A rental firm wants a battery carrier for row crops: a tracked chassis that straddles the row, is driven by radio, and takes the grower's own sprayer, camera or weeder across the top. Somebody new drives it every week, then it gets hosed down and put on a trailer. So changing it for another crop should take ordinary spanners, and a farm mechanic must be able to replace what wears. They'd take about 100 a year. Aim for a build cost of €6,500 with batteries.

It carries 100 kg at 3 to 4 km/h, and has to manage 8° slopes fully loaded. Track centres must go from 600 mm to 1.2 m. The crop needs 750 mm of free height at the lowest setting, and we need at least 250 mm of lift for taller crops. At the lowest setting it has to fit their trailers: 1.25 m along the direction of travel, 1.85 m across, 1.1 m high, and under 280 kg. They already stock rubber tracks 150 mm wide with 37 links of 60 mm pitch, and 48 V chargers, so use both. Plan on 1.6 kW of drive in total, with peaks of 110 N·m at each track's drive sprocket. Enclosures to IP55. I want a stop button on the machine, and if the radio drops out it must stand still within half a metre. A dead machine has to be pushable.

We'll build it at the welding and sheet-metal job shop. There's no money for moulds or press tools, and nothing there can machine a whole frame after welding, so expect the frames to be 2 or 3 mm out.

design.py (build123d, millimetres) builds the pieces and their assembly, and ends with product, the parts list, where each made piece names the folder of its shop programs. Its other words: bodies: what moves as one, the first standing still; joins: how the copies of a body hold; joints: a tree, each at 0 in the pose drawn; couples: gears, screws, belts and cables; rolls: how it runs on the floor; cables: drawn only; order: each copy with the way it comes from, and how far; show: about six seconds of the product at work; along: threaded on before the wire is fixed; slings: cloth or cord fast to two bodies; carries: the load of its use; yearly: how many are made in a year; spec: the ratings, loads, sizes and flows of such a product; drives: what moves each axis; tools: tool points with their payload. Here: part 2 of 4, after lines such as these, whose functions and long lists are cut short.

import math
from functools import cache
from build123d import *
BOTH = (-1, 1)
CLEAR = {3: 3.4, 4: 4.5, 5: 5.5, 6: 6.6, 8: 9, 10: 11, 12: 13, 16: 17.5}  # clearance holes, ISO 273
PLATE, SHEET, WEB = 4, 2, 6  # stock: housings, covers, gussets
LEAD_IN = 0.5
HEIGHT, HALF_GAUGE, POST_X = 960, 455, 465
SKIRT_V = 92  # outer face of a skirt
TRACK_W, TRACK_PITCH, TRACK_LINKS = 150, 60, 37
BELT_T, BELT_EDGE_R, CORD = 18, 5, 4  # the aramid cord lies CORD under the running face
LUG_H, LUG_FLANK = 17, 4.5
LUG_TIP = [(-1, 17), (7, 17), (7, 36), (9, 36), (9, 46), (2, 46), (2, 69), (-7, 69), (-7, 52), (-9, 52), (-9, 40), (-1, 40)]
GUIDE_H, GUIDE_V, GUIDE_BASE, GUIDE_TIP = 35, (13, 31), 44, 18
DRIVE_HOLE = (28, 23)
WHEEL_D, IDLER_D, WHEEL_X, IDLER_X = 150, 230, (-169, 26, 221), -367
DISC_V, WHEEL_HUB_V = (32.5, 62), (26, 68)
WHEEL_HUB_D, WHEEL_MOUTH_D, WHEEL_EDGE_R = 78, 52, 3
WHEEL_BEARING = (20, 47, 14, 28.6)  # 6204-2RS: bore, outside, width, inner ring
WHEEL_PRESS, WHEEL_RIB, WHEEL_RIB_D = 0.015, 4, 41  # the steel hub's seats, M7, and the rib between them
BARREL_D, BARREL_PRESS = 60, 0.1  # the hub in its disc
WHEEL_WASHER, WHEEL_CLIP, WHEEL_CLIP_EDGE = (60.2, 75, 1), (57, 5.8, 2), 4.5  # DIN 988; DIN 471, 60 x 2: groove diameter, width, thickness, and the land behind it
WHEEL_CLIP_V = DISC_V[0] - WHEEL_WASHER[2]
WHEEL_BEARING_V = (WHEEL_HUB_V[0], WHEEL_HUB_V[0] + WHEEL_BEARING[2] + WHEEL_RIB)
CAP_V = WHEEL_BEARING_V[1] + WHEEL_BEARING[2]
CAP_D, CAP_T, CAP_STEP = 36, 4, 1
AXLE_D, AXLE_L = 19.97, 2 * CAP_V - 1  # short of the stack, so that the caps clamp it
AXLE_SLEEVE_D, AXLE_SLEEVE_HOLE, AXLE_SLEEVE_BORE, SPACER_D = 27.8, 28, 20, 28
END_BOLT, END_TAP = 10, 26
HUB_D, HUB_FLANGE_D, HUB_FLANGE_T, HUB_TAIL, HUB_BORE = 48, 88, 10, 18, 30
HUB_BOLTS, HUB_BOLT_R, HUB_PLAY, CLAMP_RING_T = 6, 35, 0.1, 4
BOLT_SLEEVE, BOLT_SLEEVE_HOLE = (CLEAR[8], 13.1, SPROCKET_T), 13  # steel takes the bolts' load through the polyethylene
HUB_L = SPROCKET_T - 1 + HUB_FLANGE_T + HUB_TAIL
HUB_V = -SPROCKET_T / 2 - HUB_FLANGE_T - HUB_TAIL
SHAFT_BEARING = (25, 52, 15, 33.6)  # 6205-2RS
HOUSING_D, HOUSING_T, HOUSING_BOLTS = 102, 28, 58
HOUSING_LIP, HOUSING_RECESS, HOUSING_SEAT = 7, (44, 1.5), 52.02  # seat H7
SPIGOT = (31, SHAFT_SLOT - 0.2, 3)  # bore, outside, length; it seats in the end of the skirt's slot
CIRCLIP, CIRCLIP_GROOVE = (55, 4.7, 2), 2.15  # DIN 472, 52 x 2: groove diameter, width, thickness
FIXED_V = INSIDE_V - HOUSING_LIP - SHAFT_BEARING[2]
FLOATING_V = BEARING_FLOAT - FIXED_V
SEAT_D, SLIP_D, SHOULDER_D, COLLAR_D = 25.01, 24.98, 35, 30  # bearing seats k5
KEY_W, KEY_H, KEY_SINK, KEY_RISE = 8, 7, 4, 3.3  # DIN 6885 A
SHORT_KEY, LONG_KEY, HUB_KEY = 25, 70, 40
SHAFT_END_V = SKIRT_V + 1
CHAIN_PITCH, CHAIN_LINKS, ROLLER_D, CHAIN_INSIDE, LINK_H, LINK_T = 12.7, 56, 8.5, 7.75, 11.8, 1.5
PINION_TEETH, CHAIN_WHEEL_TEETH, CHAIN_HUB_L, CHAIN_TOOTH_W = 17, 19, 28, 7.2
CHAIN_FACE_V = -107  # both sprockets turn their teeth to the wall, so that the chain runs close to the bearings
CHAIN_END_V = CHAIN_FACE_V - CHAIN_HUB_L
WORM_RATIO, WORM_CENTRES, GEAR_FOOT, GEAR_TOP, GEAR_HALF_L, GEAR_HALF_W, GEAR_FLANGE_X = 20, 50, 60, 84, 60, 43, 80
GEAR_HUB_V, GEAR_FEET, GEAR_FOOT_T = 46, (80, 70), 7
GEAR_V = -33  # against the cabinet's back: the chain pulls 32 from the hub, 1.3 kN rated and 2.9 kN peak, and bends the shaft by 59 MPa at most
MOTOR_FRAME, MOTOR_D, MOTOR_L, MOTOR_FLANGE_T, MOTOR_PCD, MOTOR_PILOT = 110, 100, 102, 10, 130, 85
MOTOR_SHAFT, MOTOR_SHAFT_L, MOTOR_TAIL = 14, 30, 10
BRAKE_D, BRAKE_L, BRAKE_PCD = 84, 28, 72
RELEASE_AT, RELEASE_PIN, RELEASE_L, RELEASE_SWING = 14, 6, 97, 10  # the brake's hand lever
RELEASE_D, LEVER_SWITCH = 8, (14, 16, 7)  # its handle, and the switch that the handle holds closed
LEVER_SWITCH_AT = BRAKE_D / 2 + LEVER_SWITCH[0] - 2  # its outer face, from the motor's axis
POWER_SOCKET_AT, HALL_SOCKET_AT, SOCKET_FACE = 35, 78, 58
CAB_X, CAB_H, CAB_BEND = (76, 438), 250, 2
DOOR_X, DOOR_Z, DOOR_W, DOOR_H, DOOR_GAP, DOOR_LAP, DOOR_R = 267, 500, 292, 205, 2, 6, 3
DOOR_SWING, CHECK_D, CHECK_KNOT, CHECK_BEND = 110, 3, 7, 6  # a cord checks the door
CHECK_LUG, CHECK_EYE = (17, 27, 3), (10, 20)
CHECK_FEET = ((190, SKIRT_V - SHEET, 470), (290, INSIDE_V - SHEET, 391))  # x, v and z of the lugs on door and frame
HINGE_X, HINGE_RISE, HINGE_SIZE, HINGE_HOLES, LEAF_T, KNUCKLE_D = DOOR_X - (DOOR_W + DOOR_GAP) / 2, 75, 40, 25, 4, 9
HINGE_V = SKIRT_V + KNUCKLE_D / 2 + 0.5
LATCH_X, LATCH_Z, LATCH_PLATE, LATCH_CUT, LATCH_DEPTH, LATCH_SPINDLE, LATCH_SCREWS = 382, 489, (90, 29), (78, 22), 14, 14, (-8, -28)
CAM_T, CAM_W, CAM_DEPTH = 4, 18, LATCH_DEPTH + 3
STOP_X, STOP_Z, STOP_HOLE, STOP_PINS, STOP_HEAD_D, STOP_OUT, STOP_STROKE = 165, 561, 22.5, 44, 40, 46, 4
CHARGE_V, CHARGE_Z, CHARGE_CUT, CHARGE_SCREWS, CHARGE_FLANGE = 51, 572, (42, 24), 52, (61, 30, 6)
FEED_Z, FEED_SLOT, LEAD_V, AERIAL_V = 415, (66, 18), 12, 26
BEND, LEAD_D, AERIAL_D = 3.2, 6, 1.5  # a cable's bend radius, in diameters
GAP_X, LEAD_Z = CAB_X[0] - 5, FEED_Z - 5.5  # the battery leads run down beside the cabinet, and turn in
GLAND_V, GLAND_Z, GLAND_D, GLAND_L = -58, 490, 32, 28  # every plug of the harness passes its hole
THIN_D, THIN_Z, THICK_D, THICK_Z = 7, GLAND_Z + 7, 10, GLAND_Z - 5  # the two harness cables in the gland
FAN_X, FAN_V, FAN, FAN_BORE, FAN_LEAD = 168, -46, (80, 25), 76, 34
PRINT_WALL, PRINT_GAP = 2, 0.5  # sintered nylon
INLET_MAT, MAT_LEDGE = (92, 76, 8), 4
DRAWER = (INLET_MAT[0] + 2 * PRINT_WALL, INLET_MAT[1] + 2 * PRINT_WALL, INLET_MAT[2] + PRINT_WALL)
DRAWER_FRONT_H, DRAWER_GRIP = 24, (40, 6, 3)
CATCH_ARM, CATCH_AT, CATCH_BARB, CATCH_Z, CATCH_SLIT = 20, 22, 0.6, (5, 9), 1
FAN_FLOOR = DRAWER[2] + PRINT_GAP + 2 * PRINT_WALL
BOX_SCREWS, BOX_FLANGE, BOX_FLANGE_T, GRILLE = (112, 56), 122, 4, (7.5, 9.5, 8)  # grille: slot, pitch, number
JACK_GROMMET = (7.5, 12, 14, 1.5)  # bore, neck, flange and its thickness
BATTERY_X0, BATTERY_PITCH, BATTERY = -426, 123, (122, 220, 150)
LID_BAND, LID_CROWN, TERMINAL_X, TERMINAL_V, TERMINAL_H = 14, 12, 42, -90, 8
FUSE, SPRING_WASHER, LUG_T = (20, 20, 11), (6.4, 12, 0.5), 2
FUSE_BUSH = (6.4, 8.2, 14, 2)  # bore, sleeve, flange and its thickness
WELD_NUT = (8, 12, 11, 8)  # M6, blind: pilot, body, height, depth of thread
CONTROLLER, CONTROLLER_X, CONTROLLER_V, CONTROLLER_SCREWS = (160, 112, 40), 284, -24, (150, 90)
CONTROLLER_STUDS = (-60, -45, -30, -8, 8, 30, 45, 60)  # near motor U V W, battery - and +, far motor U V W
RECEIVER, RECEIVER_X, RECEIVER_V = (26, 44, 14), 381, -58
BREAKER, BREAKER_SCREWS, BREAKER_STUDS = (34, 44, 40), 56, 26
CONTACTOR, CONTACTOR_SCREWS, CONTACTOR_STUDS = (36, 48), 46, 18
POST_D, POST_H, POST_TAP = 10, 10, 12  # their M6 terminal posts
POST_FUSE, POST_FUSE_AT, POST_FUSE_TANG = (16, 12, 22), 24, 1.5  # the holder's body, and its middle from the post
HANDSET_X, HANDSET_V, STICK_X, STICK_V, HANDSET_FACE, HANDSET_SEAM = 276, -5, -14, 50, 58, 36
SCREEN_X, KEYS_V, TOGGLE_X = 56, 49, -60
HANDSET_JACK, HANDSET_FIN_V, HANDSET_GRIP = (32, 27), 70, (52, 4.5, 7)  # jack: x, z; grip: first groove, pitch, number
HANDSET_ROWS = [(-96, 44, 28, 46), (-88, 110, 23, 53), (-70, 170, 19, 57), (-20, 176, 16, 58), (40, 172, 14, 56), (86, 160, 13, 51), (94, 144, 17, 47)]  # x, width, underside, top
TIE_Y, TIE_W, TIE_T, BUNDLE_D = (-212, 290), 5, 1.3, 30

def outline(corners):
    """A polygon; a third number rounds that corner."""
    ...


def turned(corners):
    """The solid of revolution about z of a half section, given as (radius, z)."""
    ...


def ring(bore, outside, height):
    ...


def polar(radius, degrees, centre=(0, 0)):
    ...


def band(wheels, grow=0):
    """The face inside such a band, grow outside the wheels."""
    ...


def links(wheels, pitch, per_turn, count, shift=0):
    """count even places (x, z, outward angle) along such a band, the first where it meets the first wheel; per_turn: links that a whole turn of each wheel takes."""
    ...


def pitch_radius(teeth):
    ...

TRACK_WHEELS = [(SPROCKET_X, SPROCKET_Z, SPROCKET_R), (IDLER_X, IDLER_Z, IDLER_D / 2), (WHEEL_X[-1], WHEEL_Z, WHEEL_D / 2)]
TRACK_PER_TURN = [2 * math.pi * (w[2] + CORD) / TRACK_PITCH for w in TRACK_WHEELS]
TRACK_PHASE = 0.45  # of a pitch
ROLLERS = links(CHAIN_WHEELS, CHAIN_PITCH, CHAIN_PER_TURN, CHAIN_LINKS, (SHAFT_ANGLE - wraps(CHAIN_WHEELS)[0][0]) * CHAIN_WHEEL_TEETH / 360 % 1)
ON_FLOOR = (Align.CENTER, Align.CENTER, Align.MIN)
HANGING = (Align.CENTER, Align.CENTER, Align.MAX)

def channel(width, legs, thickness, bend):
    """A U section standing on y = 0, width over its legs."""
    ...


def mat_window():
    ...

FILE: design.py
@cache
def make_filter_box():
    """Stands over the air inlet with two slots open to the door, at +y: the filter drawer slides in below, the fan above."""
    frame, height = FAN
    front, depth, play = frame / 2, frame + PRINT_GAP + PRINT_WALL, 2 * PRINT_GAP
    roof, from_front = FAN_FLOOR + height + PRINT_GAP, (Align.CENTER, Align.MAX, Align.MIN)
    with BuildPart() as box:
        with Locations((0, front)):
            Box(BOX_FLANGE, depth, BOX_FLANGE_T, align=from_front)
            Box(DRAWER[0] + play + 2 * PRINT_WALL, depth, FAN_FLOOR, align=from_front)
            Box(frame + play + 2 * PRINT_WALL, depth, roof + PRINT_WALL, align=from_front)
        fillet(box.edges().filter_by(Axis.Z).group_by(Axis.Z)[0], 4)
        with Locations((0, front)):
            Box(DRAWER[0] + play, DRAWER[1] + PRINT_GAP, DRAWER[2] + PRINT_GAP, align=from_front, mode=Mode.SUBTRACT)
        with Locations((0, front, FAN_FLOOR)):
            Box(frame + play, frame + PRINT_GAP, height + PRINT_GAP, align=from_front, mode=Mode.SUBTRACT)
        chamfer([e for e in box.edges().filter_by(Axis.Z).group_by(Axis.Y)[-1] if abs(e.center().X) < (DRAWER[0] + play + 1) / 2 and e.center().Z < FAN_FLOOR], LEAD_IN)
        with BuildSketch():
            add(mat_window())
        extrude(amount=FAN_FLOOR - PRINT_WALL, mode=Mode.SUBTRACT)
        with BuildSketch():  # below, the grille keeps the mat off the blades; above, the fingers
            with GridLocations(GRILLE[1], 0, GRILLE[2], 1):
                Rectangle(GRILLE[0], FAN_BORE)
            Circle(FAN_BORE / 2, mode=Mode.INTERSECT)
        extrude(amount=roof + PRINT_WALL, mode=Mode.SUBTRACT)
        with BuildSketch(Plane.YZ):  # a ramped pad under the middle bar bears on the fan's hub
            Polygon((-12, roof), (-8, roof - PRINT_GAP), (8, roof - PRINT_GAP), (12, roof), align=None)
        extrude(amount=(GRILLE[1] - GRILLE[0]) / 2, both=True)
        with BuildSketch(Plane.XY.offset(roof)), Locations([(k * FAN_LEAD, front) for k in BOTH]):
            SlotCenterToCenter(2 * (front - FAN_LEAD), 4, rotation=90)  # for the fan's lead
        extrude(amount=PRINT_WALL, mode=Mode.SUBTRACT)
        with Locations((0, CATCH_AT + PRINT_GAP, sum(CATCH_Z) / 2)):
            Box(BOX_FLANGE, 5, CATCH_Z[1] - CATCH_Z[0] + play, align=(Align.CENTER, Align.MAX, Align.CENTER), mode=Mode.SUBTRACT)  # windows for the drawer's barbs
        with GridLocations(*BOX_SCREWS, 2, 2):
            Hole(CLEAR[4] / 2)
    return box.part


@cache
def make_filter_drawer():
    """Holds the inlet mat, and with its front the fan. Two barbs snap it in; a pull of 10 N draws it, and it lifts out over the door's sill."""
    width, depth, height = DRAWER
    side, reach, tip = width / 2, PRINT_GAP + CATCH_BARB, depth / 2 - PRINT_WALL - CATCH_ARM
    with BuildPart() as drawer:
        Box(*DRAWER, align=ON_FLOOR)
        chamfer(drawer.edges().filter_by(Axis.Z).group_by(Axis.Y)[0], 2 * LEAD_IN)
        with Locations((0, 0, PRINT_WALL)):
            Box(*INLET_MAT, align=ON_FLOOR, mode=Mode.SUBTRACT)
        with BuildSketch():
            add(mat_window())
            Rectangle(PRINT_WALL, depth, mode=Mode.SUBTRACT)
        extrude(amount=PRINT_WALL, mode=Mode.SUBTRACT)
        with Locations((0, depth / 2, 0)):
            Box(width + 2 * (PRINT_GAP + PRINT_WALL), PRINT_WALL, DRAWER_FRONT_H, align=(Align.CENTER, Align.MIN, Align.MIN))
        with Locations((0, depth / 2 + PRINT_WALL, DRAWER_FRONT_H)):
            Box(*DRAWER_GRIP, align=(Align.CENTER, Align.MIN, Align.MAX))
        with BuildSketch(Plane.YZ), Locations((tip - CATCH_SLIT, PRINT_WALL)):  # slits that free an arm in each side
            Rectangle(CATCH_ARM + CATCH_SLIT, CATCH_SLIT, align=Align.MIN)
            Rectangle(CATCH_SLIT, height, align=Align.MIN)
        extrude(amount=side, both=True, mode=Mode.SUBTRACT)
        with BuildSketch(Plane.XY.offset(CATCH_Z[0])):
            add(outline([(side, tip), (side + reach, tip + 2 * reach), (side + reach, CATCH_AT + 1 - reach), (side, CATCH_AT + 1)]))
            mirror(about=Plane.YZ)
        extrude(amount=CATCH_Z[1] - CATCH_Z[0])
    return drawer.part


# ======================================================================= turned pieces
def wheel_section(diameter):
    """z is the unit's v. The disc is pressed onto its steel hub from the inner side."""
    bore, (inner, outer), lead = (BARREL_D - BARREL_PRESS) / 2, DISC_V, 2 * LEAD_IN
    return [(bore + lead, inner), (diameter / 2, inner, WHEEL_EDGE_R), (diameter / 2, outer, WHEEL_EDGE_R), (bore + lead, outer), (bore, outer - lead), (bore, inner + lead)]


@cache
def make_road_wheel():
    return turned(wheel_section(WHEEL_D))


@cache
def make_idler_wheel():
    return turned(wheel_section(IDLER_D))


WHEEL_HUB_BACK = WHEEL_CLIP_V - CIRCLIP_GROOVE - WHEEL_CLIP_EDGE


def wheel_hub_section():
    """z is the unit's v. Two bearings are pressed in against the rib between them."""
    seat, rib, barrel, rim, mouth, c = (WHEEL_BEARING[1] - WHEEL_PRESS) / 2, WHEEL_RIB_D / 2, BARREL_D / 2, WHEEL_HUB_D / 2, WHEEL_MOUTH_D / 2, LEAD_IN
    back, face, front, stop = WHEEL_HUB_BACK, DISC_V[1], WHEEL_HUB_V[1], WHEEL_BEARING_V[1]
    return [(seat + c, back), (barrel - 2 * c, back), (barrel, back + 2 * c), (barrel, face), (rim - c, face), (rim, face + c), (rim, front, WHEEL_EDGE_R),
            (mouth + 2 * c, front), (mouth, front - 2 * c), (mouth, CAP_V), (seat + c, CAP_V), (seat, CAP_V - c),
            (seat, stop), (rib, stop), (rib, stop - WHEEL_RIB), (seat, stop - WHEEL_RIB), (seat, back + c)]


@cache
def make_wheel_hub():
    """Steel, so that the bearings keep their press at any temperature. The barrel has a straight knurl, on which the disc can't creep.

    The track's guide lugs push the disc outward, against the hub's flange, with 2.5 MPa at most.
    """
    with BuildPart() as hub:
        add(turned(wheel_hub_section()))
        with Locations((0, 0, WHEEL_CLIP_V - CIRCLIP_GROOVE)):
            add(ring(WHEEL_CLIP[0], BARREL_D + 1, CIRCLIP_GROOVE), mode=Mode.SUBTRACT)
    return hub.part


def bush_section(bore, outside, length):
    a, b, c = bore / 2, outside / 2, LEAD_IN
    return [(a + c, 0), (b - c, 0), (b, c), (b, length - c), (b - c, length), (a + c, length), (a, length - c), (a, c)]


def shaft_section(steps):
    """steps: (diameter, from, to), end to end; every step that stands proud has a lead-in."""
    corners, radii = [(0, steps[0][1])], [0] + [d / 2 for d, _, _ in steps] + [0]
    for k, (d, start, end) in enumerate(steps):
        r = d / 2
        corners += [(r - LEAD_IN, start), (r, start + LEAD_IN)] if r > radii[k] + LEAD_IN else [(r, start)]
        corners += [(r, end - LEAD_IN), (r - LEAD_IN, end)] if r > radii[k + 2] + LEAD_IN else [(r, end)]
    return corners + [(0, steps[-1][2])]


def shaft(steps, keys=()):
    """Tapped at both ends; keys: (middle, length, shaft diameter) of the keyways, which face +x."""
    with BuildPart() as part:
        add(turned(shaft_section(steps)))
        with Locations(Plane.XY.offset(steps[-1][2]), Plane((0, 0, steps[0][1]), z_dir=(0, 0, -1))):
            Hole(END_BOLT / 2, END_TAP)
        for middle, length, d in keys:
            with BuildSketch(Plane.YZ.offset(d / 2 - KEY_SINK)):
                with Locations((0, middle)):
                    SlotOverall(length, KEY_W, rotation=90)
            extrude(amount=KEY_H, mode=Mode.SUBTRACT)
    return part.part


AXLE_STEPS = [(AXLE_D, -AXLE_L / 2, AXLE_L / 2)]
CHAIN_KEY_V, HUB_KEY_V = CHAIN_FACE_V - 1 - SHORT_KEY / 2, HUB_V + HUB_L / 2
TRACK_SHAFT_STEPS = [(SEAT_D, CHAIN_END_V + 0.5, FLOATING_V), (SHOULDER_D, FLOATING_V, HUB_V), (HUB_BORE - 0.02, HUB_V, FIXED_V - 0.5), (SEAT_D, FIXED_V - 0.5, SHAFT_END_V - 0.5)]
TRACK_SHAFT_KEYS = [(CHAIN_KEY_V, SHORT_KEY, 25), (HUB_KEY_V, HUB_KEY, HUB_BORE)]
OUTPUT_SHAFT_STEPS = [(SLIP_D, CHAIN_END_V + 0.5, GEAR_V + GEAR_HUB_V - 0.5)]  # no step: a collar spaces the pinion from the reducer
OUTPUT_SHAFT_KEYS = [(CHAIN_KEY_V, SHORT_KEY, 25), (GEAR_V, LONG_KEY, 25)]


@cache
def make_axle():
    return shaft(AXLE_STEPS)


@cache
def make_track_shaft():
    return shaft(TRACK_SHAFT_STEPS, TRACK_SHAFT_KEYS)


@cache
def make_output_shaft():
    return shaft(OUTPUT_SHAFT_STEPS, OUTPUT_SHAFT_KEYS)


AXLE_SLEEVE = (AXLE_SLEEVE_BORE, AXLE_SLEEVE_D, 2 * WHEEL_HUB_V[0])
BEARING_SPACER = (20.2, SPACER_D, WHEEL_RIB)
END_COLLAR = (25.2, COLLAR_D, SHAFT_END_V - FIXED_V - SHAFT_BEARING[2])
CHAIN_COLLAR = (25.2, COLLAR_D, FLOATING_V - SHAFT_BEARING[2] - CHAIN_FACE_V)  # the same on both shafts
HUB_SPACER = (HUB_BORE + 0.1, SHOULDER_D, FIXED_V - HUB_V - HUB_L)


@cache
def make_axle_sleeve():
    return turned(bush_section(*AXLE_SLEEVE))


@cache
def make_bearing_spacer():
    return turned(bush_section(*BEARING_SPACER))


@cache
def make_end_collar():
    return turned(bush_section(*END_COLLAR))


@cache
def make_chain_collar():
    return turned(bush_section(*CHAIN_COLLAR))


@cache
def make_hub_spacer():
    """Through it the end bolt clamps the sprocket's hub to the shaft's shoulder."""
    return turned(bush_section(*HUB_SPACER))


def cap_section():
    """The step bears on the bearing's inner ring only."""
    hole, step, rim = CLEAR[END_BOLT] / 2, SPACER_D / 2, CAP_D / 2
    return [(hole, 0), (step, 0), (step, CAP_STEP), (rim, CAP_STEP), (rim, CAP_T - LEAD_IN), (rim - LEAD_IN, CAP_T), (hole, CAP_T)]


@cache
def make_axle_cap():
    return turned(cap_section())


def hub_section():
    bore, boss, rim, c, face = HUB_BORE / 2, HUB_D / 2, HUB_FLANGE_D / 2, LEAD_IN, HUB_TAIL + HUB_FLANGE_T
    return [(bore + c, 0), (boss - c, 0), (boss, c), (boss, HUB_TAIL), (rim - c, HUB_TAIL), (rim, HUB_TAIL + c), (rim, face - c), (rim - c, face), (boss, face),
            (boss, HUB_L - c), (boss - c, HUB_L), (bore + c, HUB_L), (bore, HUB_L - c), (bore, c)]


@cache
def make_sprocket_hub():
    with BuildPart() as hub:
        add(turned(hub_section()))
        Box(HUB_BORE / 2 + KEY_RISE, KEY_W, HUB_L, align=(Align.MIN, Align.CENTER, Align.MIN), mode=Mode.SUBTRACT)
        with Locations((0, 0, HUB_TAIL + HUB_FLANGE_T)), PolarLocations(HUB_BOLT_R, HUB_BOLTS, 30):
            Hole(8 / 2, HUB_FLANGE_T)  # tapped M8
    return hub.part


def housing_section():
    """z = 0 lies against the skirt; the lip takes the bearing's outer ring."""
    bore, spigot, end = SPIGOT[0] / 2, SPIGOT[1] / 2, -SPIGOT[2]
    lip, floor, seat, rim, c = HOUSING_RECESS[0] / 2, HOUSING_LIP - HOUSING_RECESS[1], HOUSING_SEAT / 2, HOUSING_D / 2, 2 * LEAD_IN
    return [(bore, end), (spigot - LEAD_IN, end), (spigot, end + LEAD_IN), (spigot, 0), (rim - c, 0), (rim, c), (rim, HOUSING_T - c), (rim - c, HOUSING_T),
            (seat + c, HOUSING_T), (seat, HOUSING_T - c), (seat, HOUSING_LIP), (lip, HOUSING_LIP), (lip, floor), (bore, floor)]


@cache
def make_bearing_housing():
    with BuildPart() as housing:
        add(turned(housing_section()))
        with Locations((0, 0, HOUSING_LIP + SHAFT_BEARING[2])):
            Cylinder(CIRCLIP[0] / 2, CIRCLIP_GROOVE, align=ON_FLOOR, mode=Mode.SUBTRACT)
        with Locations((0, 0, HOUSING_T)), GridLocations(HOUSING_BOLTS, HOUSING_BOLTS, 2, 2):
            Hole(8 / 2)  # tapped M8
    return housing.part


# ======================================================================= standard parts
HEX = {5: (8, 3.5, 4.7), 6: (10, 4, 5.2), 8: (13, 5.3, 6.8), 10: (16, 6.4, 8.4), 12: (18, 7.5, 10.8), 16: (24, 10, 14.8)}  # across flats, head, nut
WASHER = {6: (6.4, 12, 1.6), 8: (8.4, 16, 1.6), 12: (13, 24, 2.5)}
PAN = {3: (5.6, 2.4), 4: (8, 3.1), 5: (9.5, 3.7)}
CLINCH = {3: (4.2, 6.3, 1.5), 4: (5.4, 7.9, 2), 5: (6.4, 8.7, 2)}  # shank, body, height


def hexagon(flats, height):
    corner = flats / math.sqrt(3)
    bevel = min((corner - flats / 2) * 0.8, height / 3)
    with BuildPart() as part:
        with BuildSketch():
            RegularPolygon(flats / 2, 6, major_radius=False)
        extrude(amount=height)
        add(turned([(0, 0), (flats / 2 - 0.05, 0), (corner + 0.05, bevel), (corner + 0.05, height - bevel), (flats / 2 - 0.05, height), (0, height)]), mode=Mode.INTERSECT)
    return part.part


def shank(d, length):
    return turned([(0, 0), (0, -length), (d / 2 - 0.1 * min(d, 6), -length), (d / 2, 0.1 * min(d, 6) - length), (d / 2, 0)])


@cache
def hex_bolt(d, length):
    with BuildPart() as bolt:
        add(hexagon(*HEX[d][:2]))
        add(shank(d, length))
    return bolt.part


@cache
def hex_nut(d, height=None, flats=None):
    with BuildPart() as nut:
        add(hexagon(flats or HEX[d][0], height or HEX[d][2]))
        Hole(d / 2)
    return nut.part


@cache
def lock_nut(d):
    """With a nylon insert."""
    flats, _, height = HEX[d]
    with BuildPart() as nut:
        add(hexagon(flats, height))
        with Locations((0, 0, height)):
            Cone(0.47 * flats, 0.4 * flats, 0.3 * d, align=ON_FLOOR)
        Hole(d / 2)
    return nut.part


@cache
def pan_screw(d, length):
    head, height = PAN[d]
    with BuildPart() as screw:
        add(turned([(0, 0), (head / 2, 0), (head / 2, height, 0.6 * height), (0, height)]))
        add(shank(d, length))
        with Locations((0, 0, height)), PolarLocations(0, 2, angular_range=180):
            Box(0.9 * d, 0.2 * d, height / 2, align=HANGING, mode=Mode.SUBTRACT)
    return screw.part


@cache
def socket_screw(d, length, head=None):
    """A cap screw, or without a head a set screw."""
    with BuildPart() as screw:
        add(shank(d, length))
        if head:
            Cylinder(head / 2, d, align=ON_FLOOR)
        with BuildSketch(Plane.XY.offset(d if head else 0)):
            RegularPolygon((0.75 if head else 0.5) * d / 2, 6, major_radius=False)
        extrude(amount=-d / 2, mode=Mode.SUBTRACT)
    return screw.part


@cache
def clinch_nut(d):
    neck, body, height = CLINCH[d]
    return turned([(d / 2, -0.9), (neck / 2, -0.9), (neck / 2, 0), (body / 2, 0), (body / 2, height), (d / 2, height)])


@cache
def blind_nut(d):
    pilot, body, height, depth = WELD_NUT
    return turned([(d / 2, -1), (pilot / 2, -1), (pilot / 2, 0), (body / 2, 0), (body / 2, height, 2), (0, height), (0, depth), (d / 2, depth)])


@cache
def dowel(d, length):
    return turned(shaft_section([(d, 0, length)]))


@cache
def inner_ring(bearing):
    return ring(bearing[0], bearing[3], bearing[2])


@cache
def outer_ring(bearing):
    """With its two rubber seals."""
    _, outside, width, inner = bearing
    bore, seal, rim = inner / 2 + 0.3, outside / 2 - 3, outside / 2
    return turned([(bore, 0.4), (seal, 0.4), (seal, 0), (rim, 0), (rim, width), (seal, width), (seal, width - 0.4), (bore, width - 0.4)])


@cache
def key(length):
    """Lies along z, with its underside on x = 0."""
    with BuildPart() as part:
        with BuildSketch(Plane.YZ):
            SlotOverall(length, KEY_W, rotation=90)
        extrude(amount=KEY_H)
    return part.part


def keyed_bore(d):
    with BuildSketch() as sketch:
        Circle(d / 2)
        Rectangle(d / 2 + KEY_RISE, KEY_W, align=(Align.MIN, Align.CENTER))
    return sketch.sketch


@cache
def make_bolt_sleeve():
    return turned(bush_section(*BOLT_SLEEVE))


@cache
def make_circlip():
    outside, width, thickness = CIRCLIP
    eyes = [polar(outside / 2 - 4, k * 14) for k in BOTH]
    with BuildPart() as clip:
        with BuildSketch():
            Circle(outside / 2)
            with Locations((1, 0)):
                Circle(outside / 2 - width + 1, mode=Mode.SUBTRACT)
            with Locations(eyes):
                Circle(3)
                Circle(1.25, mode=Mode.SUBTRACT)
            Rectangle(outside, 8, align=(Align.MIN, Align.CENTER), mode=Mode.SUBTRACT)
        extrude(amount=thickness)
    return clip.part


@cache
def make_wheel_clip():
    inside, width, thickness = WHEEL_CLIP
    eyes = [polar(inside / 2 + 3.8, k * 8) for k in BOTH]
    with BuildPart() as clip:
        with BuildSketch():
            with Locations((-1.5, 0)):
                Circle(inside / 2 + width - 1.5)
            with Locations(eyes):
                Circle(3.5)
                Circle(1.25, mode=Mode.SUBTRACT)
            Circle(inside / 2, mode=Mode.SUBTRACT)
            Rectangle(inside, 3, align=(Align.MIN, Align.CENTER), mode=Mode.SUBTRACT)
        extrude(amount=thickness)
    return clip.part


@cache
def make_gland():
    """Body, insert and cap are split, and close round cables that have their plugs on; x points up."""
    with BuildPart() as gland:
        Cylinder(GLAND_D / 2, 10, align=HANGING)
        add(hexagon(36, 6))
        add(turned([(0, 6), (15, 6), (15, 9), (18, 9), (18, GLAND_L, 5), (0, GLAND_L)]))
        for d, z in ((THIN_D, THIN_Z), (THICK_D, THICK_Z)):
            with Locations((z - GLAND_Z, 0)):
                Hole(d / 2)
    return gland.part


# ======================================================================= track and chain
def tread_lug(hand):
    """x points out of the track, y along it and z across."""
    tip = outline([(hand * across, along) for along, across in LUG_TIP])
    with BuildPart() as part:
        with BuildSketch(Plane((BELT_T - 2, 0, 0), x_dir=(0, 0, -1), z_dir=(1, 0, 0))):
            add(tip)
            offset(amount=LUG_FLANK, kind=Kind.INTERSECTION)
        with BuildSketch(Plane((BELT_T + LUG_H, 0, 0), x_dir=(0, 0, -1), z_dir=(1, 0, 0))):
            add(tip)
        loft(ruled=True)
    return part.part


def guide_lug(hand):
    middle, width = hand * sum(GUIDE_V) / 2, GUIDE_V[1] - GUIDE_V[0]
    with BuildPart() as part:
        with BuildSketch(Plane.YZ.offset(1)), Locations((0, middle)):
            Rectangle(GUIDE_BASE, width)
        with BuildSketch(Plane.YZ.offset(-GUIDE_H)), Locations((0, middle)):
            Rectangle(GUIDE_TIP, width - 4)
        loft(ruled=True)
    return part.part

@cache
def make_track():
    """Drawn in the product's x and z as it lies on its wheels: a stepped tread, two rows of guide lugs, and drive holes between them."""
    at = lambda shift: [Location((x, z), angle) for x, z, angle in links(TRACK_WHEELS, TRACK_PITCH, TRACK_PER_TURN, TRACK_LINKS, shift)]
    lugs = [maker(hand) for maker in (tread_lug, guide_lug) for hand in BOTH]
    with BuildPart() as track:
        with BuildSketch():
            add(band(TRACK_WHEELS, BELT_T))
            add(band(TRACK_WHEELS), mode=Mode.SUBTRACT)
        extrude(amount=TRACK_W / 2, both=True)
        fillet([e for level in track.edges().group_by(Axis.Z)[::2] for e in level], BELT_EDGE_R)
        with Locations(at(TRACK_PHASE)):
            Box(3 * BELT_T, *DRIVE_HOLE, mode=Mode.SUBTRACT)
        with Locations(at(TRACK_PHASE + 0.5)):
            add(lugs)
    return track.part


@cache
def make_chain():
    """Drawn in the product's x and z."""
    pins = [roller[:2] for roller in ROLLERS]
    pairs = list(zip(pins, pins[1:] + pins[:1]))
    with BuildPart() as chain:
        with BuildSketch():
            with Locations(pins):
                Circle(ROLLER_D / 2)
        extrude(amount=CHAIN_INSIDE / 2 + 2 * LINK_T + 0.5, both=True)
        for layer in (0, 1):
            places = [Location(((a[0] + b[0]) / 2, (a[1] + b[1]) / 2), math.degrees(math.atan2(b[1] - a[1], b[0] - a[0]))) for a, b in pairs[layer::2]]
            with BuildSketch(*[Plane.XY.offset(k * (CHAIN_INSIDE / 2 + (layer + 0.5) * LINK_T)) for k in BOTH]):
                with Locations(places):
                    SlotCenterToCenter(CHAIN_PITCH, LINK_H - layer)
            extrude(amount=LINK_T / 2, both=True)
    return chain.part


@cache
def chain_sprocket(teeth):
    """The toothed face is on z = 0, and a roller seat lies on +x, over the keyway."""
    pitch, seat, flank = pitch_radius(teeth), ROLLER_D / 2 + 0.25, 6
    with BuildPart() as sprocket:
        with BuildSketch():
            Circle(pitch + 4.5)
            with PolarLocations(pitch, teeth):
                Circle(seat, mode=Mode.SUBTRACT)
                Polygon((-1.5, -seat + 0.3), (flank, -seat - 3), (flank, seat + 3), (-1.5, seat - 0.3), align=None, mode=Mode.SUBTRACT)
        extrude(amount=CHAIN_TOOTH_W)
        Cylinder(math.floor(pitch - 8), CHAIN_HUB_L, align=ON_FLOOR)
        with BuildSketch():
            add(keyed_bore(25.03))
        extrude(amount=CHAIN_HUB_L, mode=Mode.SUBTRACT)
    return sprocket.part


# ======================================================================= motor, brake and reducer
WORM_D, WORM_WHEEL_D, WORM_LIP = 23, 76, 6


@cache
def make_reducer_case():
    """The output axis is z; x runs toward the rear and y up, and the motor flange faces -x."""
    with BuildPart() as case:
        with BuildSketch():
            with Locations((0, (GEAR_TOP - GEAR_FOOT) / 2)):
                RectangleRounded(2 * GEAR_HALF_L, GEAR_TOP + GEAR_FOOT, 10)
        extrude(amount=GEAR_HALF_W, both=True)
        with BuildSketch(*[Plane.XY.offset(k * GEAR_HALF_W) for k in BOTH]):
            with Locations((0, WORM_CENTRES + 17)), GridLocations(16, 0, 6, 1):
                RectangleRounded(11, 22, 3)  # pockets between the cooling ribs
        extrude(amount=16, both=True, mode=Mode.SUBTRACT)
        flange = Plane((-GEAR_FLANGE_X, WORM_CENTRES, 0), x_dir=(0, 1, 0), z_dir=(-1, 0, 0))
        with Locations(flange):
            Cylinder(32, GEAR_FLANGE_X - GEAR_HALF_L + 1, align=HANGING)
        with BuildSketch(flange):
            RectangleRounded(MOTOR_FRAME, MOTOR_FRAME, 8)
        extrude(amount=-14)
        with Locations(flange):
            Hole(MOTOR_PILOT / 2 + 0.02, 4)
            Hole(WORM_D / 2 - 1.5, WORM_LIP)
            with Locations((0, 0, -WORM_LIP)):
                Cylinder(WORM_D / 2 + 1.02, GEAR_FLANGE_X + 50 - WORM_LIP, align=HANGING, mode=Mode.SUBTRACT)
            with PolarLocations(MOTOR_PCD / 2, 4, 45):
                Hole(8 / 2, 14)
        Cylinder(WORM_WHEEL_D / 2 + 2, 30, mode=Mode.SUBTRACT)
        Cylinder(40.06 / 2, 2 * GEAR_HALF_W, mode=Mode.SUBTRACT)
        with BuildSketch(*[Plane.XY.offset(k * GEAR_HALF_W) for k in BOTH]):
            with Locations((0, GEAR_FOOT_T - GEAR_FOOT)), GridLocations(GEAR_FEET[0], 0, 2, 1):
                Rectangle(HEX[8][0] + 0.6, 24, align=(Align.CENTER, Align.MIN))  # pockets over the feet, which hold the nuts
        extrude(amount=18, both=True, mode=Mode.SUBTRACT)
        with Locations(Plane.XZ.offset(GEAR_FOOT)), GridLocations(*GEAR_FEET, 2, 2):
            Hole(8.5 / 2, GEAR_FOOT_T)
    return case.part


@cache
def make_worm_wheel():
    """With its hollow shaft, bore 25 H8."""
    with BuildPart() as wheel:
        Cylinder(WORM_WHEEL_D / 2, 24)
        Cylinder(40 / 2, 2 * GEAR_HUB_V)
        with BuildSketch():
            add(keyed_bore(25))
        extrude(amount=GEAR_HUB_V, both=True, mode=Mode.SUBTRACT)
    return wheel.part


def motor_shaft_section():
    with BuildSketch() as sketch:
        Circle(MOTOR_SHAFT / 2)
        Rectangle(MOTOR_SHAFT / 2 + 2, 5, align=(Align.MIN, Align.CENTER))  # with its 5 mm key
    return sketch.sketch


@cache
def make_worm():
    """z = 0 is the motor flange, and z runs into the reducer; the keyed quill takes the motor's shaft."""
    journal, start, end = WORM_D / 2 + 1, WORM_LIP + 0.1, GEAR_FLANGE_X + 49.9
    with BuildPart() as worm:
        add(turned([(0, start), (journal, start), (journal, 45), (WORM_D / 2, 45), (WORM_D / 2, end - 14), (journal, end - 14), (journal, end), (0, end)]))
        with BuildSketch():
            add(motor_shaft_section())
        extrude(amount=MOTOR_SHAFT_L + 2, mode=Mode.SUBTRACT)
    return worm.part


@cache
def make_motor_stator():
    """The flange is on z = 0 and the body behind it; the two sockets face +x."""
    with BuildPart() as motor:
        with BuildSketch():
            RectangleRounded(MOTOR_FRAME, MOTOR_FRAME, 8)
            with PolarLocations(MOTOR_PCD / 2, 4, 45):
                Circle(CLEAR[8] / 2, mode=Mode.SUBTRACT)
        extrude(amount=-MOTOR_FLANGE_T)
        Cylinder(MOTOR_PILOT / 2, 3, align=ON_FLOOR)
        Cylinder(MOTOR_D / 2, MOTOR_L, align=HANGING)
        with Locations((0, 0, -MOTOR_FLANGE_T)), PolarLocations(MOTOR_D / 2, 24, 7.5):
            Box(8, 3, MOTOR_L - 2 * MOTOR_FLANGE_T, align=HANGING)  # cooling fins
        for back, size in ((POWER_SOCKET_AT, POWER_PLUG), (HALL_SOCKET_AT, HALL_PLUG)):
            with Locations(Plane((SOCKET_FACE, 0, -back), x_dir=(0, 0, 1), z_dir=(1, 0, 0))):
                Box(*size[:2], 14, align=HANGING)
                add(plug_nose(size), mode=Mode.SUBTRACT)
        with Locations((0, 0, -14)):
            Cylinder(29, MOTOR_L - 28, align=HANGING, mode=Mode.SUBTRACT)
        Hole(17.04 / 2)
        with Locations(Plane((0, 0, -MOTOR_L), x_dir=(1, 0, 0), z_dir=(0, 0, -1))), PolarLocations(BRAKE_PCD / 2, 3):
            Hole(4 / 2, 10)
    return motor.part


@cache
def make_motor_rotor():
    with BuildPart() as rotor:
        add(turned([(0, 3), (8.5, 3), (8.5, -14.1), (28.5, -14.1), (28.5, 14.1 - MOTOR_L), (8.5, 14.1 - MOTOR_L), (8.5, -MOTOR_L - 1), (0, -MOTOR_L - 1)]))
        with BuildSketch():
            add(motor_shaft_section())
        extrude(amount=MOTOR_SHAFT_L)
        Box(10, 10, MOTOR_L + MOTOR_TAIL, align=HANGING)  # the square that drives the brake disc
    return rotor.part


@cache
def make_brake_magnet():
    """Bolts to the motor's tail at z = 0; its springs clamp the disc when the coil is off."""
    with BuildPart() as brake:
        add(turned([(10, 0), (BRAKE_D / 2, 0), (BRAKE_D / 2, BRAKE_L, 2), (0, BRAKE_L), (0, 12), (10, 12), (10, 9.1), (30.5, 9.1), (30.5, 2.9), (10, 2.9)]))
        with Locations((0, 0, BRAKE_L)), PolarLocations(BRAKE_PCD / 2, 3):
            CounterBoreHole(CLEAR[4] / 2, 4, 5)
        with Locations([Plane((0, k * BRAKE_D / 2, RELEASE_AT), z_dir=(0, k, 0)) for k in BOTH]):
            Hole(RELEASE_PIN / 2 + 0.03, 4.1)
    return brake.part


@cache
def make_brake_lever():
    """A yoke on two pins, with its handle along x. Swung over, it latches the brake open, and a dead machine can be pushed."""
    inside, outside, knob = BRAKE_D / 2 + 3, BRAKE_D / 2 + 6, 14
    with BuildPart() as lever:
        with BuildSketch():
            Circle(outside)
            Circle(inside, mode=Mode.SUBTRACT)
            with Locations((-RELEASE_PIN, 0)):
                Rectangle(outside, 2 * outside, align=(Align.MAX, Align.CENTER), mode=Mode.SUBTRACT)
        extrude(amount=5, both=True)
        with Locations([Plane((0, k * (BRAKE_D / 2 - 4), 0), z_dir=(0, k, 0)) for k in BOTH]):
            Cylinder(RELEASE_PIN / 2, 9, align=ON_FLOOR)
        with Locations(Plane.YZ):
            add(turned([(0, inside + 1), (RELEASE_D / 2, inside + 1), (RELEASE_D / 2, RELEASE_L - knob), (knob / 2, RELEASE_L - knob, 2), (knob / 2, RELEASE_L, 4), (0, RELEASE_L)]))
    return lever.part


@cache
def make_brake_switch():
    """Saddles the magnet. The handle at rest holds its plunger in and its contact closed; the first 2 degrees of release open it."""
    with BuildPart() as switch:
        with Locations((LEVER_SWITCH_AT, 0, BRAKE_L)):
            Box(*LEVER_SWITCH, align=(Align.MAX, Align.CENTER, Align.MAX))
        with Locations((LEVER_SWITCH_AT - 3, 0, RELEASE_AT + RELEASE_D / 2)):
            Cylinder(2, BRAKE_L - RELEASE_AT - RELEASE_D, align=ON_FLOOR)
        Cylinder(BRAKE_D / 2, BRAKE_L, align=ON_FLOOR, mode=Mode.SUBTRACT)
    return switch.part


@cache
def make_brake_disc():
    with BuildPart() as disc:
        with BuildSketch(Plane.XY.offset(3)):
            Circle(30)
            Rectangle(10, 10, mode=Mode.SUBTRACT)
        extrude(amount=6)
    return disc.part


POWER_PLUG, HALL_PLUG, SIGNAL_PLUG = (32, 20, 16), (24, 14, 14), (20, 10, 12)


def plug_nose(size, grip=0):
    """One corner is cut off, so that the plug goes in one way only."""
    a, b = size[0] / 2 - 2 + grip / 2, size[1] / 2 - 2 + grip / 2
    with BuildPart() as nose:
        with BuildSketch():
            Polygon((-a, -b), (a, -b), (a, b - 3), (a - 3, b), (-a, b), align=None)
        extrude(amount=-7)
    return nose.part


@cache
def plug(size):
    with BuildPart() as part:
        Box(*size, align=ON_FLOOR)
        fillet(part.edges().filter_by(Axis.Z), 2)
        add(plug_nose(size, 0.04))
    return part.part


# ======================================================================= door furniture
@cache
def hinge_leaf(hand):
    """The pin is z, the door lies toward +x, and y points out of the cabinet; the frame's leaf (-1) has the pin and the outer knuckles."""
    middle = HINGE_SIZE / 3
    with BuildPart() as leaf:
        with BuildSketch(Plane.XZ.offset(HINGE_V - SKIRT_V)):
            with Locations((hand * (HINGE_SIZE / 4 + 0.25), 0)):
                RectangleRounded(HINGE_SIZE / 2 - 0.5, HINGE_SIZE, 2)
            with Locations((hand * HINGE_HOLES / 2, 0)), GridLocations(0, HINGE_HOLES, 1, 2):
                Circle(CLEAR[5] / 2, mode=Mode.SUBTRACT)
        extrude(amount=-LEAF_T)
        if hand < 0:
            Cylinder(KNUCKLE_D / 2, HINGE_SIZE)
            Cylinder(KNUCKLE_D / 2 + 0.3, middle + 0.2, mode=Mode.SUBTRACT)
            Cylinder(2, HINGE_SIZE)
        else:
            Cylinder(KNUCKLE_D / 2 + 0.3, HINGE_SIZE, mode=Mode.SUBTRACT)
            Cylinder(KNUCKLE_D / 2, middle)
            with Locations((0, SKIRT_V - HINGE_V, 0)):
                Box(KNUCKLE_D, LEAF_T, middle, align=(Align.MIN, Align.MIN, Align.CENTER))
            Hole(2.03)
    return leaf.part


@cache
def make_latch_body():
    """A flush quarter-turn lock; z = 0 is the door's face and x points up."""
    with BuildPart() as body:
        with BuildSketch():
            SlotOverall(*LATCH_PLATE)
        extrude(amount=4)
        chamfer(body.edges().group_by(Axis.Z)[-1], 1.5)
        with BuildSketch():
            SlotOverall(LATCH_CUT[0] - 0.4, LATCH_CUT[1] - 0.4)
        extrude(amount=-LATCH_DEPTH)
        with Locations((LATCH_SPINDLE, 0)):
            Hole(12.1 / 2)
        with Locations([Plane((x, 0, -LATCH_DEPTH), z_dir=(0, 0, -1)) for x in LATCH_SCREWS]):
            Hole(4 / 2, 10)
    return body.part


@cache
def make_latch_handle():
    """About its spindle, which ends in a square for the cam."""
    end, square = -CAM_DEPTH, CAM_T - 0.1
    with BuildPart() as handle:
        with BuildSketch(Plane.XY.offset(4.1)), Locations((-LATCH_SPINDLE - 2, 0)):
            SlotOverall(60, 19)
        extrude(amount=3)
        with Locations((-2 * LATCH_SPINDLE - 6, 0, 7.1)):
            Hole(12 / 2, 0.6)  # key barrel
            Box(7, 1.5, 2, align=HANGING, mode=Mode.SUBTRACT)
        with Locations((0, 0, end)):
            Cylinder(6, 4.1 - end, align=ON_FLOOR)
            Box(8, 8, square, align=HANGING)
        with Locations(Plane.XY.offset(end - square).reverse()):
            Hole(5 / 2, 12)
    return handle.part


@cache
def make_latch_clamp():
    """A saddle over the lock's body; its feet bear on the inside of the door."""
    with BuildPart() as clamp:
        with BuildSketch(Plane.YZ), Locations((0, -LATCH_DEPTH - 2.5)):
            add(channel(LATCH_CUT[1] + 6, LATCH_DEPTH + 2.5 - SHEET, 2, 1))
        extrude(amount=LATCH_CUT[0] / 2 - 4, both=True)
        with Locations((LATCH_SPINDLE, 0)):
            Hole(14 / 2)
        with Locations([(x, 0) for x in LATCH_SCREWS]):
            Hole(CLEAR[4] / 2)
    return clamp.part


@cache
def make_latch_cam():
    """A cranked tongue along x, whose tip draws on the back of the door stop."""
    foot, tip, reach, t, half = -CAM_DEPTH - CAM_T, -PLATE - SHEET, DOOR_X + DOOR_W / 2 - LATCH_X + 6, CAM_T, CAM_W / 2
    with BuildPart() as cam:
        with BuildSketch(Plane.XZ):
            Polygon((-half, foot), (26 + t, foot), (26 + t, tip - t), (reach, tip - t), (reach, tip - 1.8), (reach - 5.5, tip), (26, tip), (26, foot + t), (-half, foot + t), align=None)
        extrude(amount=half, both=True)
        with BuildSketch(Plane.YZ):  # ramps that draw the door onto its gasket
            Polygon((-half, foot), (half, foot), (half, tip - 1.8), (2, tip), (-2, tip), (-half, tip - 1.8), align=None)
        extrude(amount=reach, both=True, mode=Mode.INTERSECT)
        Box(8, 8, -3 * foot, mode=Mode.SUBTRACT)
    return cam.part


CHECK_EYES = [(x, v - CHECK_EYE[0], z + CHECK_EYE[1]) for x, v, z in CHECK_FEET]


@cache
def make_check_cord():
    """Hangs slack from the door's eye, at the origin, to the frame's, with a knot behind each; it is taut at DOOR_SWING."""
    door, frame = (Vector(eye) - (HINGE_X, HINGE_V, 0) for eye in CHECK_EYES)
    opened = door.rotate(Axis.Z, DOOR_SWING)
    span, fall, out, knot = math.dist(CHECK_EYES[0][:2], CHECK_EYES[1][:2]), door.Z - frame.Z, CHECK_BEND + CHECK_D, (CHECK_LUG[2] + CHECK_KNOT) / 2
    sag = ((opened - frame).length - span + fall + (8 - 2 * math.pi) * CHECK_BEND) / 2
    with BuildPart() as cord:
        with BuildLine(Plane.XZ):
            FilletPolyline((-knot, 0), (out, 0), (out, -sag), (span - out, -sag), (span - out, -fall), (span + knot, -fall), radius=CHECK_BEND)
        with BuildSketch(Plane.YZ.offset(-knot)):
            Circle(CHECK_D / 2)
        sweep()
        with Locations((-knot, 0, 0), (span + knot, 0, -fall)):
            Sphere(CHECK_KNOT / 2)
    return cord.part


@cache
def make_stop_body():
    """A 22 mm emergency stop with one normally closed contact; z = 0 is the door's face."""
    return turned([(0, -34), (10, -34), (10, -16), (11, -16), (11, 0), (14.5, 0), (14.5, 12, 1.5), (12, 12), (12, 24), (8.05, 24), (8.05, 6), (0, 6)])


@cache
def make_stop_head():
    rim, neck = STOP_HEAD_D / 2, 24 + STOP_STROKE
    return turned([(0, 6 + STOP_STROKE), (8, 6 + STOP_STROKE), (8, neck), (12, neck), (12, STOP_OUT - 12), (rim, STOP_OUT - 9), (rim, STOP_OUT - 2, 3), (rim / 2, STOP_OUT), (0, STOP_OUT)])


@cache
def make_power_button():
    return turned([(0, -30), (8.5, -30), (8.5, -16), (9.5, -16), (9.5, 0), (11, 0), (11, 2, 0.8), (8, 2), (8, 4.5, 1), (0, 4.5)])


@cache
def make_charge_socket():
    """A three-pin inlet under an oblong flap; x runs along its two screws."""
    with BuildPart() as socket:
        with BuildSketch():
            RectangleRounded(*CHARGE_FLANGE)
            with GridLocations(CHARGE_SCREWS, 0, 2, 1):
                Circle(CLEAR[3] / 2, mode=Mode.SUBTRACT)
        extrude(amount=3)
        with BuildSketch():
            RectangleRounded(CHARGE_CUT[0] - 2, CHARGE_CUT[1] + 4, 12)
        extrude(amount=8)
        with BuildSketch():
            RectangleRounded(CHARGE_CUT[0] - 1, CHARGE_CUT[1] - 1, 2)
        extrude(amount=-24)
    return socket.part


@cache
def make_jack_grommet():
    """The wall lies from z = 0 to SHEET."""
    bore, neck, flange, lip = JACK_GROMMET
    return turned([(bore / 2, -lip), (flange / 2, -lip, 1), (flange / 2, 0), (neck / 2, 0), (neck / 2, SHEET), (flange / 2, SHEET), (flange / 2, SHEET + lip, 1), (bore / 2, SHEET + lip)])


@cache
def make_feed_grommet():
    """A blind grommet, pierced for the two battery leads and the aerial; x runs along the slot, and the wall lies from z = 0 to SHEET."""
    with BuildPart() as grommet:
        with BuildSketch():
            SlotOverall(*FEED_SLOT)
        extrude(amount=SHEET)
        with BuildSketch(Plane.XY.offset(-1), Plane.XY.offset(SHEET)):
            SlotOverall(FEED_SLOT[0] + 4, FEED_SLOT[1] + 4)
        extrude(amount=1)
        with Locations([(k * LEAD_V, FEED_Z - LEAD_Z - BEND * LEAD_D, GAP_X - CAB_X[0] + BEND * LEAD_D) for k in BOTH]):
            Torus(BEND * LEAD_D, LEAD_D / 2, rotation=(0, 90, 0), mode=Mode.SUBTRACT)
        with Locations((AERIAL_V, 0)):
            Hole(AERIAL_D / 2)
    return grommet.part


# ======================================================================= batteries and electrics
@cache
def make_battery_case():
    with BuildPart() as case:
        Box(*BATTERY, align=ON_FLOOR)
        fillet(case.edges().filter_by(Axis.Z), 3)
        chamfer(case.edges().group_by(Axis.Z)[0], 1.5)
    return case.part


@cache
def make_battery_lid():
    """With a sunk carrying strap, and the two M6 terminals toward +y."""
    width, length, _ = BATTERY
    top, step = LID_BAND + LID_CROWN, -TERMINAL_V - 18
    with BuildPart() as lid:
        with BuildSketch():
            RectangleRounded(width + 0.6, length + 0.6, 3)
        extrude(amount=LID_BAND)
        with BuildSketch(Plane.XY.offset(LID_BAND)), Locations((0, (step - length / 2 + 3) / 2)):
            RectangleRounded(width - 6, step + length / 2 - 3, 3)
        extrude(amount=LID_CROWN)
        fillet(lid.edges().group_by(Axis.Z)[-1], 2)
        with Locations((0, 0, top)):
            Box(30, length, 9, align=HANGING, mode=Mode.SUBTRACT)
            with Locations((0, -length / 2 + 32)):
                Box(width, 1.5, 1.5, align=HANGING, mode=Mode.SUBTRACT)
        with BuildSketch(Plane.XY.offset(top)), GridLocations(width / 2 + 12, 0, 2, 1):  # the seams of the two valve covers
            RectangleRounded(28, 124, 3)
            RectangleRounded(26, 122, 2, mode=Mode.SUBTRACT)
        extrude(amount=-1, mode=Mode.SUBTRACT)
        with BuildSketch(Plane.YZ):  # the strap arches down to its two ends
            add(outline([(3 - length / 2, top - 9), (step - 3, top - 9), (step - 17, top - 1, 25), (17 - length / 2, top - 1, 25)]))
        extrude(amount=10, both=True)
        with Locations([(k * TERMINAL_X, -TERMINAL_V, LID_BAND) for k in BOTH]):
            Cylinder(8, TERMINAL_H, align=ON_FLOOR)
        with Locations([(k * TERMINAL_X, -TERMINAL_V, LID_BAND + TERMINAL_H) for k in BOTH]):
            Hole(6 / 2, 13)
    return lid.part


@cache
def cable_lug(size):
    """A ring lug for 10 mm2, with its barrel toward +x."""
    with BuildPart() as part:
        with BuildSketch():
            with Locations((4, 0)):
                SlotOverall(size + 15, size + 7)
            Circle(size / 2 + 0.2, mode=Mode.SUBTRACT)
        extrude(amount=LUG_T)
        with Locations((9, 0, 4.5)):
            Cylinder(4.5, 9, rotation=(0, 90, 0), align=ON_FLOOR)
    return part.part


@cache
def make_terminal_boot():
    """It grips the terminal, and is open toward the lug's barrel."""
    with BuildPart() as boot:
        add(turned([(7.7, -4), (10, -4), (10, 10, 4), (0, 10), (0, 8), (7.7, 8)]))
        with Locations((0, 0, -0.5)):
            Box(12, 13.5, 9.5, align=(Align.MIN, Align.CENTER, Align.MIN), mode=Mode.SUBTRACT)
    return boot.part


@cache
def make_terminal_fuse():
    with BuildPart() as fuse:
        Box(*FUSE, align=ON_FLOOR)
        fillet(fuse.edges().filter_by(Axis.Z), 3)
        Hole(FUSE_BUSH[1] / 2 + 0.1)
    return fuse.part


@cache
def make_fuse_bush():
    """Keeps bolt and washer off the lug and the fuse, so that all the current passes the fuse. Its flange lies on the lug, on z = 0."""
    bore, sleeve, flange, thickness = FUSE_BUSH
    end = 1 - LUG_T - FUSE[2]
    return turned([(bore / 2, end), (sleeve / 2, end), (sleeve / 2, 0), (flange / 2, 0), (flange / 2, thickness), (bore / 2, thickness)])


@cache
def make_fuse_boot():
    """z = 0 is the top of the fuse, which it grips."""
    with BuildPart() as boot:
        with BuildSketch(Plane.XY.offset(-FUSE[2])):
            RectangleRounded(FUSE[0] + 3, FUSE[1] + 3, 4)
        extrude(amount=FUSE[2] + 12)
        fillet(boot.edges().group_by(Axis.Z)[-1], 3)
        with BuildSketch(Plane.XY.offset(-FUSE[2])):
            RectangleRounded(FUSE[0] - 0.6, FUSE[1] - 0.6, 3)
        extrude(amount=FUSE[2] + 10, mode=Mode.SUBTRACT)
        Box(FUSE[0], 16, 9.5, align=(Align.MIN, Align.CENTER, Align.MIN), mode=Mode.SUBTRACT)
    return boot.part


@cache
def make_fan():
    frame, height = FAN
    with BuildPart() as fan:
        with BuildSketch():
            RectangleRounded(frame, frame, 4)
            Circle(FAN_BORE / 2, mode=Mode.SUBTRACT)
        extrude(amount=height)
        with Locations((0, 0, height)):
            Cylinder(18, height - 3, align=HANGING)
            with PolarLocations(0, 2, 45, 180):
                Box(frame, 3, 2, align=HANGING)
    return fan.part


@cache
def make_controller():
    """Finned aluminium case on two flanges; screw terminals and the three signal sockets face -y."""
    length, width, height = CONTROLLER
    with BuildPart() as case:
        Box(length, width, 3, align=ON_FLOOR)
        with Locations((0, 0, 3)), GridLocations(*CONTROLLER_SCREWS, 2, 2):
            Hole(CLEAR[4] / 2)
        Box(length - 22, width, height, align=ON_FLOOR)
        with Locations((0, 0, height)), GridLocations(0, 9, 1, 11):
            Box(length, 5, 7, align=HANGING, mode=Mode.SUBTRACT)
        with Locations([(x, -width / 2, 11) for x in CONTROLLER_STUDS]):
            Box(12, 16, 12)
        with Locations([Plane((k * 30, -width / 2, 26), x_dir=(1, 0, 0), z_dir=(0, -1, 0)) for k in (-1, 0, 1)]):
            add(plug_nose(SIGNAL_PLUG), mode=Mode.SUBTRACT)
    return case.part


def switchgear(body, top, screws, studs):
    """Stands on z = 0 on two ears along y, with two M6 terminal posts on top."""
    with BuildPart() as part:
        with BuildSketch():
            SlotCenterToCenter(screws, 10, rotation=90)
            with GridLocations(0, screws, 1, 2):
                Circle(CLEAR[4] / 2, mode=Mode.SUBTRACT)
        extrude(amount=3)
        add(body)
        with Locations((0, 0, top)), GridLocations(0, studs, 1, 2):
            Cylinder(POST_D / 2, POST_H, align=ON_FLOOR)
        with Locations((0, 0, top + POST_H)), GridLocations(0, studs, 1, 2):
            Hole(6 / 2, POST_TAP)
    return part.part


@cache
def make_breaker():
    with BuildPart() as body:
        Box(*BREAKER, align=ON_FLOOR)
        fillet(body.edges().filter_by(Axis.Z), 3)
        with Locations((5 - BREAKER[0] / 2, 0, BREAKER[2])):
            Box(6, 12, 12)  # its lever
    return switchgear(body.part, BREAKER[2], BREAKER_SCREWS, BREAKER_STUDS)


@cache
def make_contactor():
    return switchgear(ring(0, *CONTACTOR), CONTACTOR[1], CONTACTOR_SCREWS, CONTACTOR_STUDS)


@cache
def make_post_fuse():
    """A capped holder for a mini blade fuse. Its tang is bolted to a terminal post at the origin, so that no unfused wire leaves the post."""
    with BuildPart() as holder:
        with Locations((POST_FUSE_AT, 0)):
            Box(*POST_FUSE, align=ON_FLOOR)
        fillet(holder.edges().filter_by(Axis.Z), 2)
        with BuildSketch():
            with Locations((POST_FUSE_AT / 2, 0)):
                SlotCenterToCenter(POST_FUSE_AT, POST_FUSE[1] - 1)
            Circle(SPRING_WASHER[0] / 2, mode=Mode.SUBTRACT)
        extrude(amount=POST_FUSE_TANG)
    return holder.part


@cache
def make_receiver():
    with BuildPart() as case:
        Box(*RECEIVER, align=ON_FLOOR)
        fillet(case.edges().filter_by(Axis.Z), 3)
    return case.part


def cable_tie(size, radius):
    """Round a tube of that size and the harness under it, with its head on the upper rear corner."""
    a = size / 2 - radius
    wheels = [(a, a, radius), (-a, a, radius), (-a, -a, radius), (0, -(size + BUNDLE_D) / 2, BUNDLE_D / 2), (a, -a, radius)]
    with BuildPart() as tie:
        with BuildSketch():
            add(band(wheels, TIE_T))
            with Locations((size / 2 - 2, size / 2)):
                Rectangle(7, 6, align=(Align.CENTER, Align.MIN))
                Rectangle(TIE_T, 22, align=(Align.CENTER, Align.MIN))
            add(band(wheels), mode=Mode.SUBTRACT)
        extrude(amount=TIE_W / 2, both=True)
    return tie.part


# ======================================================================= handset
@cache
def make_handset_body():
    """Lies on its back on z = 0, on two feet and the two fins at its heel."""
    with BuildPart() as body:
        for x, width, under, top in HANDSET_ROWS:
            with BuildSketch(Plane.YZ.offset(x)), Locations((0, (under + top) / 2)):
                RectangleRounded(width, top - under, (top - under) / 4)
        loft(ruled=True)
        with BuildSketch(Plane.XY.offset(HANDSET_SEAM)):  # the seam between its two shells
            Rectangle(400, 400)
            rim = [(x + 0.8 * (k == 0) - 0.8 * (k == len(HANDSET_ROWS) - 1), width / 2 - 0.8) for k, (x, width, _, _) in enumerate(HANDSET_ROWS)]
            add(outline(rim + [(x, -y) for x, y in rim[::-1]]), mode=Mode.SUBTRACT)
        extrude(amount=1, mode=Mode.SUBTRACT)
        flank = lambda x: HANDSET_ROWS[4][1] / 2 + (x - HANDSET_ROWS[4][0]) * (HANDSET_ROWS[5][1] - HANDSET_ROWS[4][1]) / (HANDSET_ROWS[5][0] - HANDSET_ROWS[4][0]) / 2
        first, pitch, grooves = HANDSET_GRIP
        with Locations([(x, k * flank(x), HANDSET_SEAM - 2) for x in (first + n * pitch for n in range(grooves)) for k in BOTH]):
            Box(1.5, 1.6, 22, mode=Mode.SUBTRACT)  # the grips' grooves
        with Locations(Plane((HANDSET_JACK[0], HANDSET_ROWS[3][1] / 2, HANDSET_JACK[1]), z_dir=(0, 1, 0))):
            CounterBoreHole(2.8, 4.5, 3, 12)  # its charging jack
        with BuildSketch(*[Plane.XZ.offset(k * HANDSET_FIN_V) for k in BOTH]):
            add(outline([(58, 16), (88, 0), (97, 0, 1.5), (97, 50, 3), (84, 50)]))
        extrude(amount=2, both=True)
        with Locations([Plane((TOGGLE_X, k * 82, z), z_dir=(0, k, 0)) for k in BOTH for z in (30, 44)]):
            Cylinder(3.5, 6, align=ON_FLOOR)
            Cylinder(1.5, 18, align=ON_FLOOR)  # toggle switches; the upper left one is the radio stop
        with Locations([(STICK_X + 38, k * STICK_V, HANDSET_FACE - 6) for k in BOTH]):
            Box(4, 18, 7, align=ON_FLOOR)  # trim tabs
        with Locations([(STICK_X, k * STICK_V, HANDSET_FACE - 8) for k in BOTH]):
            Cone(33, 29, 11, align=ON_FLOOR)
        with Locations([(STICK_X, k * STICK_V, HANDSET_FACE + 3) for k in BOTH]):
            Hole(24, 6)
        with Locations((SCREEN_X, 0, HANDSET_FACE - 10)):
            Box(58, 2 * KEYS_V + 16, 10, align=ON_FLOOR)
        with Locations([(-30, k * 60, 0) for k in BOTH]):
            Cone(3, 7, 20, align=ON_FLOOR)
        with Locations([(-62, y, HANDSET_FACE - 6) for y in (-62, 0, 62)]):
            Cylinder(8, 6, align=ON_FLOOR)
    return body.part


@cache
def make_handset_gimbal():
    return turned([(0, 0), (24, 0), (24, 1), (10, 5), (0, 5)])


@cache
def make_handset_stick():
    return turned([(0, 0), (2, 0), (2, 8), (4, 12), (4, 24, 1), (0, 24)])


@cache
def make_handset_knob():
    return turned([(0, 0), (6, 0), (5, 17, 1.5), (0, 17)])


@cache
def make_handset_screen():
    with BuildPart() as screen:
        Box(50, 74, 1, align=ON_FLOOR)
    return screen.part


@cache
def make_handset_keys():
    with BuildPart() as keys:
        Box(44, 11, 0.5, align=ON_FLOOR)
        with GridLocations(14, 0, 3, 1):
            Box(11, 8, 2, align=ON_FLOOR)
    return keys.part


@cache
def make_handset_handle():
    """The wire carrying handle under its head."""
    under = HANDSET_ROWS[2][2]
    with BuildPart() as handle:
        with BuildLine():
            FilletPolyline((-56, -45, under - 3), (-82, -45, 3), (-82, 45, 3), (-56, 45, under - 3), radius=8)
        with BuildSketch(Plane((-56, -45, under - 3), z_dir=(26, 0, under - 6))):
            Circle(2)
        sweep()
        with Locations([(-56, k * 45, under) for k in BOTH]):
            Box(8, 8, 6, align=HANGING)
        add(make_handset_body(), mode=Mode.SUBTRACT)
    return handle.part


# ======================================================================= places
def point(side, x, v, z):
    return x, side * (HALF_GAUGE + v), z


def put(origin, z_dir=(0, 0, 1), x_dir=(1, 0, 0)):
    return Location(Plane(origin, x_dir=x_dir, z_dir=z_dir))


def across(side, x, v, z, way=1, angle=0):
    """The piece's z points outward (1) or inward (-1), and its x at angle above the rear."""
    rear, up = polar(1, angle)
    return put(point(side, x, v, z), (0, side * way, 0), (rear, 0, up))


def along(side, x, v, z, way=1):
    """The piece's z points to the rear (1) or front (-1), and its x outward."""
    return put(point(side, x, v, z), (way, 0, 0), (0, side, 0))


def upright(side, x, v, z, way=1, angle=0):
    return put(point(side, x, v, z), (0, 0, way), (*polar(1, angle), 0))


def on_edge(side, v, thickness=0, x=0, z=0):
    """For a plate drawn in the product's x and z, that lies from v outward."""
    return put((x, side * (HALF_GAUGE + v + thickness / 2) + thickness / 2, z), (0, -1, 0))


def web(origin, first, second):
    """For a gusset with its corner at origin and its two edges along first and second."""
    normal = Vector(first).cross(Vector(second))
    return put(Vector(origin) - normal * WEB / 2, normal, first)
